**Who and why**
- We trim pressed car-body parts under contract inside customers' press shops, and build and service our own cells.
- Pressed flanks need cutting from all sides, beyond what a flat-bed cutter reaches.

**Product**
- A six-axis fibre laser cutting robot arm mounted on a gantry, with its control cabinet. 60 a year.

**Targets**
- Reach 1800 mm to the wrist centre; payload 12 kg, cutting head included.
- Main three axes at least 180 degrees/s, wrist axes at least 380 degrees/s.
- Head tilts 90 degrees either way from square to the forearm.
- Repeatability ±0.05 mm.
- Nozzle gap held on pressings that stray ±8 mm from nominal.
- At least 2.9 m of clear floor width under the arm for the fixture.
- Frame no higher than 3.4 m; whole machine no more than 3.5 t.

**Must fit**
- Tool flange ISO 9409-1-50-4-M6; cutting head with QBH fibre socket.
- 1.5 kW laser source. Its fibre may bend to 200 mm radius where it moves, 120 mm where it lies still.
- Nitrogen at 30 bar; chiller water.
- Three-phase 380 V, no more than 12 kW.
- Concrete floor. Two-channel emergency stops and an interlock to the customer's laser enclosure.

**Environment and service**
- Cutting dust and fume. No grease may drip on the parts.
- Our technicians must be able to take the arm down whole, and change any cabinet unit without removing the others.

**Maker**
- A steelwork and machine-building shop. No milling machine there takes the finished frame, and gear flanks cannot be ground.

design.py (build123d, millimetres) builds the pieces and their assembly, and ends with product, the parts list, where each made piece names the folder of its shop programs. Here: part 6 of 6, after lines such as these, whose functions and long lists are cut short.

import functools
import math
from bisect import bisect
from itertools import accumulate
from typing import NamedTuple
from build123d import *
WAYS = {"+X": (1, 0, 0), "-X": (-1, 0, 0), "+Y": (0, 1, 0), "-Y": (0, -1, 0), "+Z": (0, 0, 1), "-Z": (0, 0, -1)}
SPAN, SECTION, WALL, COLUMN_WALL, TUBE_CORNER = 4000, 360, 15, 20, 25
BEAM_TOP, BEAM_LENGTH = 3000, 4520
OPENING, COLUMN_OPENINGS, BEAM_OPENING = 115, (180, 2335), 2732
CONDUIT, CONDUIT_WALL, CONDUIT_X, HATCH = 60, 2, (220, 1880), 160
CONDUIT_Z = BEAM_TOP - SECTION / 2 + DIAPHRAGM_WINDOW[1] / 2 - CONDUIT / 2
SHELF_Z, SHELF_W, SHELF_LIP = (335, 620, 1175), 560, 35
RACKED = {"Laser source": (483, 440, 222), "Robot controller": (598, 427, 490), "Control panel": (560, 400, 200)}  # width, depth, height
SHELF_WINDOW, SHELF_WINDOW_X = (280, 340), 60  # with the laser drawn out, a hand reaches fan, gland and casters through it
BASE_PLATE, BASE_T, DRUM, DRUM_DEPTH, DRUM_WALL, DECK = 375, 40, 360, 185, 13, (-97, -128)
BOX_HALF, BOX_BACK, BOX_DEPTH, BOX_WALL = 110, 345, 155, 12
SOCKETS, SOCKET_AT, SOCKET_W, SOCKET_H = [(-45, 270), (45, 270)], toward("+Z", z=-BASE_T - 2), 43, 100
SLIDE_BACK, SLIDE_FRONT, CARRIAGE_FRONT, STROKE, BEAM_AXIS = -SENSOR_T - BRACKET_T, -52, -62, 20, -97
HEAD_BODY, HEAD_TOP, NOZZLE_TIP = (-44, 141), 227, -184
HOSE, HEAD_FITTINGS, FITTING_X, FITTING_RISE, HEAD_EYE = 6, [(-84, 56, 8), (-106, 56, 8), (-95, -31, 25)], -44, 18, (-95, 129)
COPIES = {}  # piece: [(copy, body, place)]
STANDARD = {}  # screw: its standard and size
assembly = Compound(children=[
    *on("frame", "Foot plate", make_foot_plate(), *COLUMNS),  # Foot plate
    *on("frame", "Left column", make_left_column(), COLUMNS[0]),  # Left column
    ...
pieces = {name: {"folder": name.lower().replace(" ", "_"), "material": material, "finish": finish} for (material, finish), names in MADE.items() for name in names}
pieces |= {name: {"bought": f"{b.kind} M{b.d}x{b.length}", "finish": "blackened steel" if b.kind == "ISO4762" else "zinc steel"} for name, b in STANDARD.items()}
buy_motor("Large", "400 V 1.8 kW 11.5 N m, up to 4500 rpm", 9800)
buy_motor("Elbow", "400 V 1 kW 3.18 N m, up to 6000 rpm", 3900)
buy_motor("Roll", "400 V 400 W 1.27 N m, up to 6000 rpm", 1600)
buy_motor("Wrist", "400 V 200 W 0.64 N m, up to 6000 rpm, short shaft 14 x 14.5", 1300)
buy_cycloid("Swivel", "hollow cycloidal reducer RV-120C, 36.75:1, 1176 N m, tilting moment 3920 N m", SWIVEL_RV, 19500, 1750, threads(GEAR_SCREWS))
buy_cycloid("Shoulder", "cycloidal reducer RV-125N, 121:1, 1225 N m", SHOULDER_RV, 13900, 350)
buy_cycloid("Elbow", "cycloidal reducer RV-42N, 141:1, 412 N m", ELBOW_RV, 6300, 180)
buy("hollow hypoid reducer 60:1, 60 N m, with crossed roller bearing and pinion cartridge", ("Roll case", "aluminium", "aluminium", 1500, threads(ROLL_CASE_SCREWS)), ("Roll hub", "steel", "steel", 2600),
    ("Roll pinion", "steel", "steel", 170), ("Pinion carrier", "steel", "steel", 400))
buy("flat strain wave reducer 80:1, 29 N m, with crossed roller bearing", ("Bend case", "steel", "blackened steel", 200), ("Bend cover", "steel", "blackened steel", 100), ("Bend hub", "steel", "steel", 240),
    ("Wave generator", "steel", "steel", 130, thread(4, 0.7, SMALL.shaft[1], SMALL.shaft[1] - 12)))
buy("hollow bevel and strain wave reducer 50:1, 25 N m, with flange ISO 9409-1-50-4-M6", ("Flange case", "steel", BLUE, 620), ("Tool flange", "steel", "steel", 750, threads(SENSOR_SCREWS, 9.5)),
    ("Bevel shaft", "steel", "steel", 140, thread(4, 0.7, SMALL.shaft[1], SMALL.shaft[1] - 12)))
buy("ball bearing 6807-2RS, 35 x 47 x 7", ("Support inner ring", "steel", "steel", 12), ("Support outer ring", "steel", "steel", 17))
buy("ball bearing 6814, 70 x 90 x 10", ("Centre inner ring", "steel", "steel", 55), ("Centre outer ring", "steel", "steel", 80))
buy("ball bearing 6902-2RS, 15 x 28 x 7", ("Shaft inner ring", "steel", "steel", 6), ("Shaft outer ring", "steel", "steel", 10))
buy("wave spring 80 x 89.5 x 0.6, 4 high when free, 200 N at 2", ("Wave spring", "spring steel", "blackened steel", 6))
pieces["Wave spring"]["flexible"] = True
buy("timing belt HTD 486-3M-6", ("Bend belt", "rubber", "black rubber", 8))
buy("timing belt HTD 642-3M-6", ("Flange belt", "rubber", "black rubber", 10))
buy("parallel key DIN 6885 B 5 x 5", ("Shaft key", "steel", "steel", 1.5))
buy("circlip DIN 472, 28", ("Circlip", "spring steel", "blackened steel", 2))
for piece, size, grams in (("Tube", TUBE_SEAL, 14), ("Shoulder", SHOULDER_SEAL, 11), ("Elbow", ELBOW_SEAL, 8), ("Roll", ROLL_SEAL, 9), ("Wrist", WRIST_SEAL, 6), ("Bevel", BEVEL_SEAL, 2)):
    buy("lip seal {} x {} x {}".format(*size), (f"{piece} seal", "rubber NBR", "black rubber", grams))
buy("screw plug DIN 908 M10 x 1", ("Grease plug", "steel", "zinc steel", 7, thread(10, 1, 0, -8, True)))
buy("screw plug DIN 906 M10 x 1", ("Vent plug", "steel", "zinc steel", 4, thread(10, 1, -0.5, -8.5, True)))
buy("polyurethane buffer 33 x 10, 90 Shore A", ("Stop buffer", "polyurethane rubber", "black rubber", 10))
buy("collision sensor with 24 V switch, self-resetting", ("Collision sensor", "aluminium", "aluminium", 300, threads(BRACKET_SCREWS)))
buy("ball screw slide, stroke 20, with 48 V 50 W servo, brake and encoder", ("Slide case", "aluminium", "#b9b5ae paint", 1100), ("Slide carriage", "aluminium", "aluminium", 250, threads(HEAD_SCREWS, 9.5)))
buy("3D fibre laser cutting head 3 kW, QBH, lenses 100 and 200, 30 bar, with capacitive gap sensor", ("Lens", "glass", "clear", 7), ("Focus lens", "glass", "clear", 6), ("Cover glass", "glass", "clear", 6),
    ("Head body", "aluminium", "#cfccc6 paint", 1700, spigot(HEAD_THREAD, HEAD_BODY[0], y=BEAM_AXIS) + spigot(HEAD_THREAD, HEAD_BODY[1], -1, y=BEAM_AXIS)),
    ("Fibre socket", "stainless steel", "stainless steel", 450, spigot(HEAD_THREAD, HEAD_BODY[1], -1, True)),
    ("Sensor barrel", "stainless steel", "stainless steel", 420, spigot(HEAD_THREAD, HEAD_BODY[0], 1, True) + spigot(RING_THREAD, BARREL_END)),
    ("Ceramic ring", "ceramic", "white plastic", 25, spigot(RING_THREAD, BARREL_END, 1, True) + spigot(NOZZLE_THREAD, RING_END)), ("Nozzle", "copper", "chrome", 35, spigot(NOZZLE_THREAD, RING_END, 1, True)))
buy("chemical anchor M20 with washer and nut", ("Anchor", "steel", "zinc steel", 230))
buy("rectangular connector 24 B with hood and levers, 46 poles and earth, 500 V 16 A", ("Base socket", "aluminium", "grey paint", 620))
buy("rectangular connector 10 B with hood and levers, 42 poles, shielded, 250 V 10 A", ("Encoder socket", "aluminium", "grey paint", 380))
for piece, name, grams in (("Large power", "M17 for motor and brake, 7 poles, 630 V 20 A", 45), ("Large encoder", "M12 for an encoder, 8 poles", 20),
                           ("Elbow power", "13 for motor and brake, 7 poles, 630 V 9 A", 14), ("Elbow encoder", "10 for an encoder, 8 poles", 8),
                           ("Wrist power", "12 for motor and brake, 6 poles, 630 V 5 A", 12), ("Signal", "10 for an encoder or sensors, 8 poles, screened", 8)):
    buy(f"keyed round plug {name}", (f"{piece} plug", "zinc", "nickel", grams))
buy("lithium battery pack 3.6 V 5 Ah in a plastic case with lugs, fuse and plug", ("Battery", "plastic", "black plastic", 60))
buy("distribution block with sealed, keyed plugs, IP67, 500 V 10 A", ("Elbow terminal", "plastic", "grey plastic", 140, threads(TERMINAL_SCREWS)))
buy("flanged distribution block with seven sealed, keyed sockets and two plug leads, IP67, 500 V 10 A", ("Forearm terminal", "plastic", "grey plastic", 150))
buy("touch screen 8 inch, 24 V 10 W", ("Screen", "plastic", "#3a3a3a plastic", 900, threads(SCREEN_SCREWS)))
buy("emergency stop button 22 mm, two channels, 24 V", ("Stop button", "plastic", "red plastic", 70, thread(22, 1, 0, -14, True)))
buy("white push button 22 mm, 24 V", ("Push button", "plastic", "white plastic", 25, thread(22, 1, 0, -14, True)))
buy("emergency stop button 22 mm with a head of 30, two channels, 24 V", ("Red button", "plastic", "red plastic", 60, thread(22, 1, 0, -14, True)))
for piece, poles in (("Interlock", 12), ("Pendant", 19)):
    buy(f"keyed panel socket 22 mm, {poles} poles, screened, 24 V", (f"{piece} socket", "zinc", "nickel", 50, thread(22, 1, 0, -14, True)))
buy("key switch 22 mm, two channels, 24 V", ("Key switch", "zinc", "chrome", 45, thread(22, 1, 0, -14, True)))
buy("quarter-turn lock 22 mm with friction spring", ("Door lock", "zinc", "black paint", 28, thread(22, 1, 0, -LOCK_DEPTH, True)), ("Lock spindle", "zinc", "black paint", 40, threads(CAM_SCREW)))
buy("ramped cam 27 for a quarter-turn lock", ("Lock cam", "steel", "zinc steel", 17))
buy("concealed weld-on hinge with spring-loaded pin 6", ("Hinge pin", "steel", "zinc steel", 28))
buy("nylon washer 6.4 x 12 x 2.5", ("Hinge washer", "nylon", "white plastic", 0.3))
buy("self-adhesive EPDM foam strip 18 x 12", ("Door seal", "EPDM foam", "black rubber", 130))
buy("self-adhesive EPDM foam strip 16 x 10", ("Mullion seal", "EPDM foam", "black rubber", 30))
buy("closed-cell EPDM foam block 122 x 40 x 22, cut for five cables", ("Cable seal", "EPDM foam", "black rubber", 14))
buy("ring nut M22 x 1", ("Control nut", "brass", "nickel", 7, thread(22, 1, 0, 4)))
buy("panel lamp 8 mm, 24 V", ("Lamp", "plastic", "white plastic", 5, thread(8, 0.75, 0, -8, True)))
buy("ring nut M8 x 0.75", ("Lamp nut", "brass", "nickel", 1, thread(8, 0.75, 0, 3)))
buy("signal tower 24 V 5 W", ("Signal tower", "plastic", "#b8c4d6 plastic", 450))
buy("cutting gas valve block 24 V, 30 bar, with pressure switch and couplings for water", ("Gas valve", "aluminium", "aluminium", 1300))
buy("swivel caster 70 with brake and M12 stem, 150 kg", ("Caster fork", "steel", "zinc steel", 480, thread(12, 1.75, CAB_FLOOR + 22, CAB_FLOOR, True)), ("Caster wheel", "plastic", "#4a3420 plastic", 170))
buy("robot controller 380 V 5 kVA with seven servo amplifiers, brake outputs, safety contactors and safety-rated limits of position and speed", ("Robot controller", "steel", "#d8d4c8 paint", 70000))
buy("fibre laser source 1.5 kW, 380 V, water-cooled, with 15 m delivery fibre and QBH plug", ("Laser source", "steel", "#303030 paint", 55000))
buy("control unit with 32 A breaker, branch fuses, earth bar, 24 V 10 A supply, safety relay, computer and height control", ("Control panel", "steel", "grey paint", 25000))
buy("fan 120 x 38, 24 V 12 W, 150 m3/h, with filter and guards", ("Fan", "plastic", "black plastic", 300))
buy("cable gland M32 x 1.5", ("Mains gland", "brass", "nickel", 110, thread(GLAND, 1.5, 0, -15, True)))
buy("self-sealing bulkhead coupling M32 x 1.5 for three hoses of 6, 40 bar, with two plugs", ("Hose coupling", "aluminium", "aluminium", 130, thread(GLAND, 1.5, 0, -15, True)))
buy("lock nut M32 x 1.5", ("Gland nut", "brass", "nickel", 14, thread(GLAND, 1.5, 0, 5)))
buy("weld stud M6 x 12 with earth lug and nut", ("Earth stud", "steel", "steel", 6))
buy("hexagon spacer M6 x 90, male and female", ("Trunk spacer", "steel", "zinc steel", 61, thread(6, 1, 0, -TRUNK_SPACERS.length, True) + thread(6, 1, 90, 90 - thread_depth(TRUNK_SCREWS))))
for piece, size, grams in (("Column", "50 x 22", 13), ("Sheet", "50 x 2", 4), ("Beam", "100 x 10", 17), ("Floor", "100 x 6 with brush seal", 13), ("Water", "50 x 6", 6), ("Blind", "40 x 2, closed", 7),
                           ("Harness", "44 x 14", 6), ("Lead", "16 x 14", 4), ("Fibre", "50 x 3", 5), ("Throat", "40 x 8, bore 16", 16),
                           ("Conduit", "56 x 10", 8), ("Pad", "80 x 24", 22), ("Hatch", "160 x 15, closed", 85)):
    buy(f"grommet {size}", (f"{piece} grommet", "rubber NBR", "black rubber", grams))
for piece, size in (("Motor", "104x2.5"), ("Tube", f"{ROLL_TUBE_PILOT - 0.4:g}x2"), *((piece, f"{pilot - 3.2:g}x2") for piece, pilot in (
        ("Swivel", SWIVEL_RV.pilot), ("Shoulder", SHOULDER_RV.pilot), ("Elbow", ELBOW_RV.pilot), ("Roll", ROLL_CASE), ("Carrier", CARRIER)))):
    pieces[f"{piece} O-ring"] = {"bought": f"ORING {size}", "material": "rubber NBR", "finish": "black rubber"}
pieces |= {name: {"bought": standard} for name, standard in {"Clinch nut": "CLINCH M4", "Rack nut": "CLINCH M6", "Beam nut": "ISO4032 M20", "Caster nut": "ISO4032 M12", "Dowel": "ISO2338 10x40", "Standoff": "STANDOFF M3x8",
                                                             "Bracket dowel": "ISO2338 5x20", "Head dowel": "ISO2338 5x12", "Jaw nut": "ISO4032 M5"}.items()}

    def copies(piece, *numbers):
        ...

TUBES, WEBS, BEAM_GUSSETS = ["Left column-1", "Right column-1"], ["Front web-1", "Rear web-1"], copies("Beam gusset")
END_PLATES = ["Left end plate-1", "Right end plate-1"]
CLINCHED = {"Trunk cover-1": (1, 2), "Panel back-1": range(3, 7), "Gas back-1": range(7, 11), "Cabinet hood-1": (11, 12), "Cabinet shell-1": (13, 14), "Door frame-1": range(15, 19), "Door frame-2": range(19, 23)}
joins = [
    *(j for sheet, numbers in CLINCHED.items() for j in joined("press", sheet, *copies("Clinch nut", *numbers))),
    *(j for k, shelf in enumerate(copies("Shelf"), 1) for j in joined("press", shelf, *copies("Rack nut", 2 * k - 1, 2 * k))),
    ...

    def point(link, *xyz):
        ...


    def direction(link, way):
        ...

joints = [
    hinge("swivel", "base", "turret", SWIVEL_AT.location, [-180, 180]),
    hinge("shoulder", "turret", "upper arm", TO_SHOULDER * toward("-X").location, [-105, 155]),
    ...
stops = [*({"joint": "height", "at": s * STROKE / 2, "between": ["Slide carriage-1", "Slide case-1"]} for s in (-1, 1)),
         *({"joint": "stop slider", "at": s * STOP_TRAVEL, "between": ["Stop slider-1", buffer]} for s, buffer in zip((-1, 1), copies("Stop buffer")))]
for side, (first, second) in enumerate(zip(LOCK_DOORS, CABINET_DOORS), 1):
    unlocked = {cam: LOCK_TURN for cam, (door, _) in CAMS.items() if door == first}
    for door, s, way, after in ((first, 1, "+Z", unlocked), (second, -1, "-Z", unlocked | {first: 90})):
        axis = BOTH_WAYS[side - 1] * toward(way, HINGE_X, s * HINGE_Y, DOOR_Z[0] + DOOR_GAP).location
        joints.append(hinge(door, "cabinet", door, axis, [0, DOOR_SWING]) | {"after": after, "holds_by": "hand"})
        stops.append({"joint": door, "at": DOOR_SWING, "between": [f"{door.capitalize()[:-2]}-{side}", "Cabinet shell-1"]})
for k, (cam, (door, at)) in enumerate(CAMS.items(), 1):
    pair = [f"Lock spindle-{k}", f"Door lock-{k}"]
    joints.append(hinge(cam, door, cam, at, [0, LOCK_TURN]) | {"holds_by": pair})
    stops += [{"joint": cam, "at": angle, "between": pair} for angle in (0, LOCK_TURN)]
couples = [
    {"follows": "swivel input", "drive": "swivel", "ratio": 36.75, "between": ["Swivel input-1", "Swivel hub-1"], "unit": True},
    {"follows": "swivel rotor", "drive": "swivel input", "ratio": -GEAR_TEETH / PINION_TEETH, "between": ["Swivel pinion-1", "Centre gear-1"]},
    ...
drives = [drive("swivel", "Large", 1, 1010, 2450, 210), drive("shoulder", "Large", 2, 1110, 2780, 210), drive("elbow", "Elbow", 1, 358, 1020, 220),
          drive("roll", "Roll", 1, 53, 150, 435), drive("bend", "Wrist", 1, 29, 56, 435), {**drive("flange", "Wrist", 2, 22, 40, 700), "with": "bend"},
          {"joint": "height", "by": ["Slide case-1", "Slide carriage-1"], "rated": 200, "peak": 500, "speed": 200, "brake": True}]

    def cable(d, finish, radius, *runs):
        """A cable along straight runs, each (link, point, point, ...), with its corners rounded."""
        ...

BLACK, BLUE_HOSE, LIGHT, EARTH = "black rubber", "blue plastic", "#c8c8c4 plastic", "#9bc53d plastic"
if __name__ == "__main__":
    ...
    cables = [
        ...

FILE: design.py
        cable(5, BLACK, 15, ("base", (-38, BOX_BACK - 7, -78), (-38, BOX_BACK - 30, -78), (SOCKETS[1][0] - 11, SOCKETS[1][1] + 27, -78), (SOCKETS[1][0] - 11, SOCKETS[1][1] + 27, -BASE_T - 13))),  # board to the encoders
    ]

    # ------------------------------------------------------------ Order of assembly
    def put(names, way="+Z", travel=100, link="frame"):
        return {"put": [names] if isinstance(names, str) else names, "from": direction(link, way), "travel": travel}

    def steer(names, *moves):
        """Comes in by several straight moves, listed from its place outward."""
        return {"put": [names] if isinstance(names, str) else names, "path": list(moves)}

    def each(names, *how):
        return [put(name, *how) for name in names]

    def axially(piece, *numbers, travel=None, axis=(0, 0, 1)):
        """Copies that come in along their own axis, in one step for each direction."""
        steps = {}
        for name, _, place in COPIES[piece]:
            if name in copies(piece, *numbers):
                steps.setdefault(tuple(round(v, 6) + 0 for v in (place * Pos(axis)).position - place.position), []).append(name)
        return [{"put": names, "from": way, "travel": travel or STANDARD[piece].length + 10} for way, names in steps.items()]

    def pressed_in(sheet, way):
        """A sheet's clinch nuts, each brought in along `way` and pressed home along its axis."""
        return [steer(step["put"], [12 * v for v in step["from"]], way) for step in axially("Clinch nut", *CLINCHED[sheet], travel=12)]

    def into_plinth(piece, way, *numbers):
        """Through the door and down through the lowest shelf's window, then home along `way`."""
        window = point("cabinet", SHELF_WINDOW_X, 0, SHELF_Z[0] + 100)
        offsets = [(name, window - place.position - way) for name, _, place in COPIES[piece] if name in copies(piece, *numbers)]
        return [steer(name, way, (to.X, to.Y, 0), (0, 0, to.Z), (700, 0, 0)) for name, to in offsets]

    def group(name, *steps):
        return {"group": name, "steps": list(steps)}

    def motor(size, k):
        return [f"{size} motor {part}-{k}" for part in ("stator", "rotor", "brake", "encoder")]

    def stretched_on(piece):
        return {"put": [f"{piece} O-ring-1"], "in_place": "opened"}

    def reducer(joint, *more, parts=("case", "hub")):
        return group(f"{joint} reducer", put([f"{joint} {part}-1" for part in parts]), stretched_on(joint), *more)

    def geared_motor(joint, size, k, screw):
        return group(f"{joint} motor", put(motor(size, k)), *axially(f"{joint} input", travel=60), *axially("Input screw", screw, travel=60))

    def plugs(size, k):
        return [*axially(f"{size} power plug", k, travel=50), *axially(f"{size} encoder plug", k, travel=50)]

    def centre_bearing(k, way):
        return put([f"Centre outer ring-{k}", f"Centre inner ring-{k}"], way)

    def wrist_motor(k):
        return group(f"wrist motor {k}", put(motor("Wrist", k)), *axially("Motor plate", k, travel=30), *axially("Wrist motor screw", *range(4 * k - 3, 4 * k + 1), travel=120))

    def column(k):
        ribs = range(8 * k + 1, 8 * k + 9)
        return group(f"column {k + 1}", put(TUBES[k]), put(f"Foot plate-{k + 1}", "-Z"), put(f"Cap plate-{k + 1}"),
                     *axially("Foot gusset", *ribs, travel=200, axis=(1, 0, 0)), *axially("Cap gusset", *ribs, travel=100, axis=(1, 0, 0)))

    order = [
        column(0), column(1), put("@column 1"), put("@column 2"), steer("Earth stud-1", (0, 0, 30), (300, 0, 0)), put(copies("Anchor")),
        group("beam", put("Arm pad-1"), put(copies("Beam bottom")), put("Earth stud-2"), put("Front web-1", "-Y"), put("Rear web-1", "+Y"), put(copies("Diaphragm"), "+Z", 400),
              put("Conduit-1", "+X", 2100), put("Coupling plate-1", "+Z", 400), put(END_PLATES, "+Z", 400), put("Beam top-1"), put(copies("Cap plate", 3, 4), "-Z"), put(BEAM_GUSSETS, "+Z", 400),
              steer("Beam grommet-1", (-250, 0, 0), (0, -58, -68), (0, -300, 0)), steer("Conduit grommet-2", (SPAN / 2 - CONDUIT_X[1], 0, 0), (0, 0, BEAM_OPENING - CONDUIT_Z), (0, -300, 0)),
              steer("Conduit grommet-1", (-CONDUIT_X[0], 0, 0), (0, 0, 200)), steer("Pad grommet-1", (0, 0, 40), (0, -60, 0), (0, 0, 150), (0, 60, 0), (0, 0, 200)),
              put("Hose coupling-1", "+Z", 300), steer("Gland nut-1", (0, 0, -45), (-20, -60, 0), (0, 0, 350)), put("Hatch grommet-1")),
        put("@beam"), *axially("Beam bolt"), put(copies("Beam nut"), "-Z", 200),
        group("arm", put("Turret-1"), put("Tube seal-1"), put("Wave spring-1"), *axially("Grease plug", 1, 2, 3, travel=150), put("Motor O-ring-1", "-Z", 400),
              reducer("Swivel", centre_bearing(1, "+Z"), put("Centre gear-1", "-Z"), *axially("Gear screw"), centre_bearing(2, "-Z"), parts=("case", "hub", "input")), put("@Swivel reducer"), *axially("Swivel case bolt"),
              group("swivel motor", put(motor("Large", 1)), put("Swivel pinion-1"), put("Pinion washer-1"), *axially("Pinion screw")),
              put("@swivel motor", "-Z", 400), *axially("Large motor screw", 1, 2, 3, 4, travel=200), *plugs("Large", 1), put("Harness clamp-1", "-Z", 300), *axially("Clamp screw", travel=60),
              put("Lead jaw-2", "-Z", 300), put("Lead jaw-1", "-Z", 300), *axially("Jaw screw", 3, 4),
              put(copies("Stop buffer")), put("Stop slider-1"), put("Base-1"), *axially("Vent plug", travel=30), *axially("Swivel hub bolt", travel=150), put("Cable tube-1", "+Z", 270), *axially("Tube screw", travel=120), put(copies("Dowel")),
              put("Cable seal-1", "+Y", 200), put("Base jaw-1", "+Y", 200), put("Base jaw-2", "+Y", 200), *axially("Jaw screw", 1, 2), steer(copies("Jaw nut", 1, 2), (0, 0, -15), (0, 200, 0)),
              put(["Base socket-1", "Encoder socket-1"]), *axially("Socket screw"),
              group("base cover", put("Base cover-1"), put(copies("Standoff"), "+Y", 20), put("Battery board-1", "-Y"), *axially("Board screw"), put("Battery-1", "-Y"), *axially("Battery screw", travel=40)),
              put("Base gasket-1", "+Y"), put("@base cover", "+Y"), *axially("Base cover screw"),
              put("Shoulder seal-1", "-X", 200), reducer("Shoulder"), put("@Shoulder reducer", "+X"), *axially("Shoulder case bolt"),
              geared_motor("Shoulder", "Large", 2, 1), put("@Shoulder motor", "-X", 250), *axially("Large motor screw", 5, 6, 7, 8, travel=200),
              *plugs("Large", 2), put("Shoulder cover-1", "-X", 150), *axially("Shoulder cover screw", travel=130),
              put("Upper arm-1", "+X"), *axially("Shoulder hub bolt", travel=70), put("Guard plate-1", "+X"), put("Harness guard-1", "+X"), *axially("Guard screw", travel=50),
              group("elbow", put("Elbow housing-1"), *axially("Grease plug", 6, 7, 8, travel=120), put("Harness grommet-1", "+X", 150), put("Lead grommet-1", "-X"),
                    put("Elbow seal-1", "-X", 120), reducer("Elbow"), put("@Elbow reducer", "+X"), *axially("Elbow case bolt"),
                    geared_motor("Elbow", "Elbow", 1, 2), put("@Elbow motor", "-X", 200), *axially("Elbow motor screw", travel=180), *plugs("Elbow", 1), put("Elbow cover-1", "-X"), *axially("Elbow cover screw", travel=100),
                    reducer("Roll", put("Roll seal-1", "+Y", 60, "elbow")), put("@Roll reducer", "-Y", 130, "elbow"), *axially("Roll case screw", travel=150),
                    group("pinion cartridge", put(["Pinion carrier-1", "Roll pinion-1"]), put("Pinion shim-1", "-X"), stretched_on("Carrier")), put("@pinion cartridge", "+X", 180),
                    put(motor("Roll", 1), "+X", 180), *axially("Roll motor screw", travel=130),
                    *(steer(name, 8 * direction("elbow", "+Y"), (40, 0, 0)) for name in ("Wrist power plug-1", "Signal plug-1")), put("Barrel lid-1", "+X"), *axially("Barrel screw")),
              put("@elbow", "-X", 250), *axially("Elbow hub bolt", travel=80), *axially("Grease plug", 4, 5, travel=50), put("Arm cap-1", "+X"), *axially("Arm cap screw"),
              group("forearm", put("Forearm-1"), put("Throat grommet-1", "-Y", 200, "forearm"),
                    group("wrist", put("Wrist-1"), put("Wrist tube-1", "-Y"), *axially("Grease plug", 9, 10, travel=30)), put("@wrist", "-Y", 120, "forearm"),
                    put(["Bend case-1", "Bend hub-1"], "-X", 60), *axially("Bend hub screw", travel=60), put(["Bend cover-1", "Wave generator-1"], "-X", 60), *axially("Bend case screw", travel=40),
                    group("trunnion", put("Trunnion-1"), put(["Support outer ring-1", "Support inner ring-1"], "-X", 20),
                          put(["Shaft outer ring-1", "Shaft inner ring-1"], "+X", 40), put(["Bearing spacer-1", "Inner spacer-1"], "+X", 40),
                          put(["Shaft outer ring-2", "Shaft inner ring-2"], "+X", 20),
                          {"put": ["Circlip-1"], "in_place": "opened"},  # it is squeezed shut to go in
                          put("Bevel seal-1", "-X", 20), put("Bevel shaft-1", "-X", 60), put("Shaft collar-1", "+X", 20), *axially("Shaft key", travel=20, axis=(1, 0, 0)), put("Trunnion shim-1", "-X", 60)),
                    put("@trunnion", "+X", 80), *axially("Trunnion screw", travel=40),
                    group("flange reducer", put(["Flange case-1", "Tool flange-1"]), put("Wrist seal-1", "+Y", 30), put("Flange shim-1", "+Y")), put("@flange reducer", "-Y"), *axially("Flange case screw"),
                    wrist_motor(1), put("@wrist motor 1", "-X", 140), wrist_motor(2), put("@wrist motor 2", "+X", 140), *axially("Plate screw", travel=40),
                    group("terminal", put("Forearm terminal-1"), put(copies("Wrist power plug", 2, 3, 4) + copies("Signal plug", 2, 3, 4, 5), "-X", 30)), put("@terminal", "+X"), *axially("Hand hole screw", travel=40),
                    *(step for k in (1, 2, 3, 4) for step in axially("Pulley", k, travel=20)), put("Bend belt-1", "-X", 20), put("Flange belt-1", "+X", 20),
                    *axially("Pulley washer", travel=20), *axially("Pulley screw"),
                    put("Forearm gasket-1", "-X"), put("Forearm gasket-2", "+X"), put("Forearm cover-1", "-X"), put("Forearm cover-2", "+X"), *axially("Forearm cover screw"),
                    put("Fibre bracket-1", "-X"), *axially("Fibre bracket screw"), *axially("Hose coupling", 2, travel=70), *axially("Gland nut", 3, travel=50, axis=(0, 0, -1)),
                    *each(copies("Fibre jaw"), "+Z", 130, "forearm"), *axially("Fibre jaw screw"), *axially("Jaw nut", 5, 6, travel=100)),
              put("@forearm", "-Y", 100, "elbow"), *axially("Roll hub screw", travel=270),
              group("roll tube", put("Roll tube-1"), stretched_on("Tube")), put("@roll tube", "+Y", 200, "elbow"), *axially("Roll tube screw", travel=130),
              group("roll lid", put("Roll lid-1"), put("Fibre grommet-1", "+Y", 50, "elbow"), put("Elbow terminal-1", "-Y", 50, "elbow"), *axially("Terminal screw")), put("@roll lid", "+Y", 100, "elbow"), *axially("Roll lid screw"),
              *each(copies("Elbow jaw"), "-Z", 80, "elbow"), *axially("Jaw screw", 5, 6), *(steer(name, -10 * direction("elbow", "+Y"), (90, 0, 0)) for name in copies("Jaw nut", 3, 4))),
        put("@arm", "-Z"), *(steer(name, (0, 0, -70), (place.position.X, 0, 0)) for name, _, place in COPIES["Base bolt"]),
        put("Collision sensor-1", "-Y"), *axially("Sensor screw"), group("bracket", put("Head bracket-1"), put(copies("Bracket dowel"), "-Y", 30)), put("@bracket", "-Y"), *axially("Bracket screw"),
        put(["Slide case-1", "Slide carriage-1"], "-Y"), *axially("Slide screw", travel=50), put(["Wrist power plug-5", *copies("Signal plug", 6, 7)], "-X", 30), put(copies("Head dowel"), "-Y", 30),
        put(["Head body-1", "Fibre socket-1", "Lens-1", "Focus lens-1", "Cover glass-1", "Sensor barrel-1", "Ceramic ring-1", "Nozzle-1"], "-Y"), *axially("Head screw", travel=80),
        group("trunk", put("Trunk-1"), steer("Sheet grommet-1", (0, -20, 0), (0, 0, 200)), put("Trunk face-1", "+X")), put("@trunk", "+X", 300),
        put([*copies("Trunk spacer"), "Column grommet-1"], "+X", 200),
        group("trunk cover", put("Trunk cover-1"), put(copies("Clinch nut", *CLINCHED["Trunk cover-1"]), "-X")), put("@trunk cover", "+X", 200), *axially("Trunk screw"),
        group("tray", put("Beam tray-1"), put(copies("Sheet grommet", 2, 3), "+Z", 200), put("Tray corner-1", "+X")), put("@tray", "+Y"), *axially("Tray screw", travel=150),
        *(step for back, way, y in (("Panel back-1", "-Y", -100), ("Gas back-1", "+Y", 100)) for step in (group(back, put(back), *pressed_in(back, (0, y, 0))), put(f"@{back}", way))),
        *axially("Box screw"), *axially("Column grommet", 2, 3, travel=100), put("Gas valve-1", "+Y"), *axially("Valve screw"),
        group("panel", put("Panel lid-1"), put(["Stop button-1", *copies("Push button", 1, 2), "Key switch-1", *copies("Lamp")], "-Y"), put(["Key switch-2", "Blind grommet-1"], "+X"),
              *axially("Control nut", 1, 2, 3, 4, travel=200), steer("Control nut-5", (-30, 0, 0), (0, 200, 0)), *axially("Lamp nut", travel=200), put("Screen-1", "+Y", 200), *axially("Screen screw")),
        put("@panel", "-Y", 200), put("Gas lid-1", "+Y", 200), *axially("Box lid screw"),
        group("floor duct", put("Floor duct-1"), put(["Column duct box-1", "Cabinet duct box-1"], "+Z", 200)), put("@floor duct", "+X", 200),

        group("cabinet", put("Cabinet shell-1"), *pressed_in("Cabinet shell-1", (0, 0, 1700)), put("Cabinet floor-1", "-Y", 900),
              put(["Earth stud-3", "Floor grommet-1", "Water grommet-1", "Mains gland-1", "Fan-1"], "+Z", 1700), put("Gland nut-2", "-Z"), put(copies("Fan screw"), "+Z", 1700),
              *(step for k, inward in ((1, "-X"), (2, "+X")) for step in (
                  group(f"door frame {k}", put(f"Door frame-{k}"), put(copies("Clinch nut", *CLINCHED[f"Door frame-{k}"]), inward),
                        *axially("Hinge pin", *range(4 * k - 3, 4 * k + 1), travel=30, axis=(0, 0, -1))), put(f"@door frame {k}", "+Z", 1500))),
              put("Cabinet rim-1", "-Y"), put("Cabinet rim-2", "+Y"), put(copies("Cabinet cap"), "+Z", 150),
              group("body", put("Cabinet body-1"), *(step for k, shelf in enumerate(copies("Shelf"), 1) for step in (
                  group(shelf, put(shelf), put(copies("Rack nut", 2 * k - 1, 2 * k), "-X", 30)), put(f"@{shelf}", "+X", 700)))), put("@body", "+Z", 1600),
              put(["Interlock socket-1", "Pendant socket-1"], "+Y"), *into_plinth("Control nut", (0, -60, 0), 13, 14),
              put(copies("Caster fork") + copies("Caster wheel"), "-Z"), *into_plinth("Caster nut", (0, 0, 120)),
              group("hood", put("Cabinet hood-1"), put(copies("Clinch nut", *CLINCHED["Cabinet hood-1"]), "-Z", 1500), put(copies("Hood rail"), "+X", 550), put("Hood cheek-1", "-X"), put("Hood cheek-2", "+X"),
                    put([*copies("Push button", 3, 4), "Red button-1"], "-Y"), *axially("Control nut", 6, 7, 8, travel=30), put("Signal tower-1"), *axially("Tower screw")),
              put("@hood", "+Z", 1400), *(steer(copies("Hood screw", *range(k, k + 4)), (0, y, 0), (0, 0, -50), (700, 0, 0)) for k, y in ((1, 100), (5, -100))),
              *each([f"{unit}-1" for unit in RACKED], "+X", 700), *axially("Rack screw", travel=100),
              # Each leaf goes in with its hinge pins drawn back and its cams turned open
              *(step for k, way in ((1, "+X"), (2, "-X")) for step in (
                  put(f"Door seal-{k}", way), put(f"Mullion-{k}", way), *axially("Mullion screw", *range(4 * k - 3, 4 * k + 1), travel=50), put(f"Mullion seal-{k}", way),
                  *(steer(step["put"], [20 * v for v in step["from"]], (100 * WAYS[way][0], 0, 0)) for step in axially("Hinge washer", *range(4 * k - 3, 4 * k + 1), travel=20)),
                  group(f"leaf {k}", put(f"Cabinet door-{k}"), *axially("Earth stud", 3 + 2 * k, travel=30)), put(f"@leaf {k}", way),
                  group(f"door {k}", put(f"Lock door-{k}"), put(copies("Door lock", 2 * k - 1, 2 * k) + copies("Lock spindle", 2 * k - 1, 2 * k), way), *axially("Control nut", 7 + 2 * k, 8 + 2 * k, travel=70),
                        *axially("Lock cam", 2 * k - 1, 2 * k, travel=30, axis=(0, 0, -1)), *axially("Cam screw", 2 * k - 1, 2 * k), *axially("Earth stud", 2 + 2 * k, travel=30)),
                  put(f"@door {k}", way)))),
        put("@cabinet", "+X", 500), *axially("Duct screw"),
    ]

    bodies = {"frame": []}
    for name, moving, _ in sum(COPIES.values(), []):
        bodies.setdefault(moving, []).append(name)

    product = {
        "name": "Gantry-hung six-axis laser cutting robot",
        "yearly": 60,
        "pieces": pieces,
        "bodies": bodies,
        "joins": joins,
        "joints": joints,
        "couples": couples,
        "stops": stops,
        "followers": [{"joint": "stop slider", "between": ["Stop slider-1", "Base-1"], "pushed": True}],
        "bends": [[f"Door seal-{k}", f"{leaf} door-{k}"] for k in (1, 2) for leaf in ("Lock", "Cabinet")],
        "drives": drives,
        "tools": [{"on": "Tool flange-1", "at": point("flange", 0, 0, 0), "payload_kg": 12}],
        "cables": cables,
        "order": order,
        "show": [{"move": {"swivel": -50, "shoulder": 20, "elbow": 50, "bend": -30, "height": 8}, "seconds": 1.3},
                 {"move": {"swivel": -25, "shoulder": 42, "elbow": 76, "roll": 35, "bend": -50, "flange": -15, "height": -8}, "seconds": 1.1},
                 {"move": {"swivel": 25, "shoulder": 42, "elbow": 76, "roll": -35, "bend": -50, "flange": 15, "height": 8}, "seconds": 1.3},
                 {"move": {"swivel": 60, "shoulder": 10, "elbow": 40, "roll": 0, "bend": -10, "flange": 40, "height": -8}, "seconds": 1.2},
                 {"move": {"swivel": 0, "shoulder": 0, "elbow": 0, "roll": 0, "bend": 0, "flange": 0, "height": 0}, "seconds": 1.3}],
        "stands": False,
        "mounted": [*copies("Foot plate"), *copies("Anchor")],
        "spec": {"grams": 3000000, "volts": 380, "watts": 12000, "size": [None, None, BEAM_TOP],
                 "flows": [{"of": "nitrogen", "bar": 30, "in": point("head", FITTING_X, HEAD_FITTINGS[2][0], HEAD_FITTINGS[2][1] + FITTING_RISE - 5), "out": point("head", 0, BEAM_AXIS, NOZZLE_TIP + 1), "bore": 1.5}]},
    }
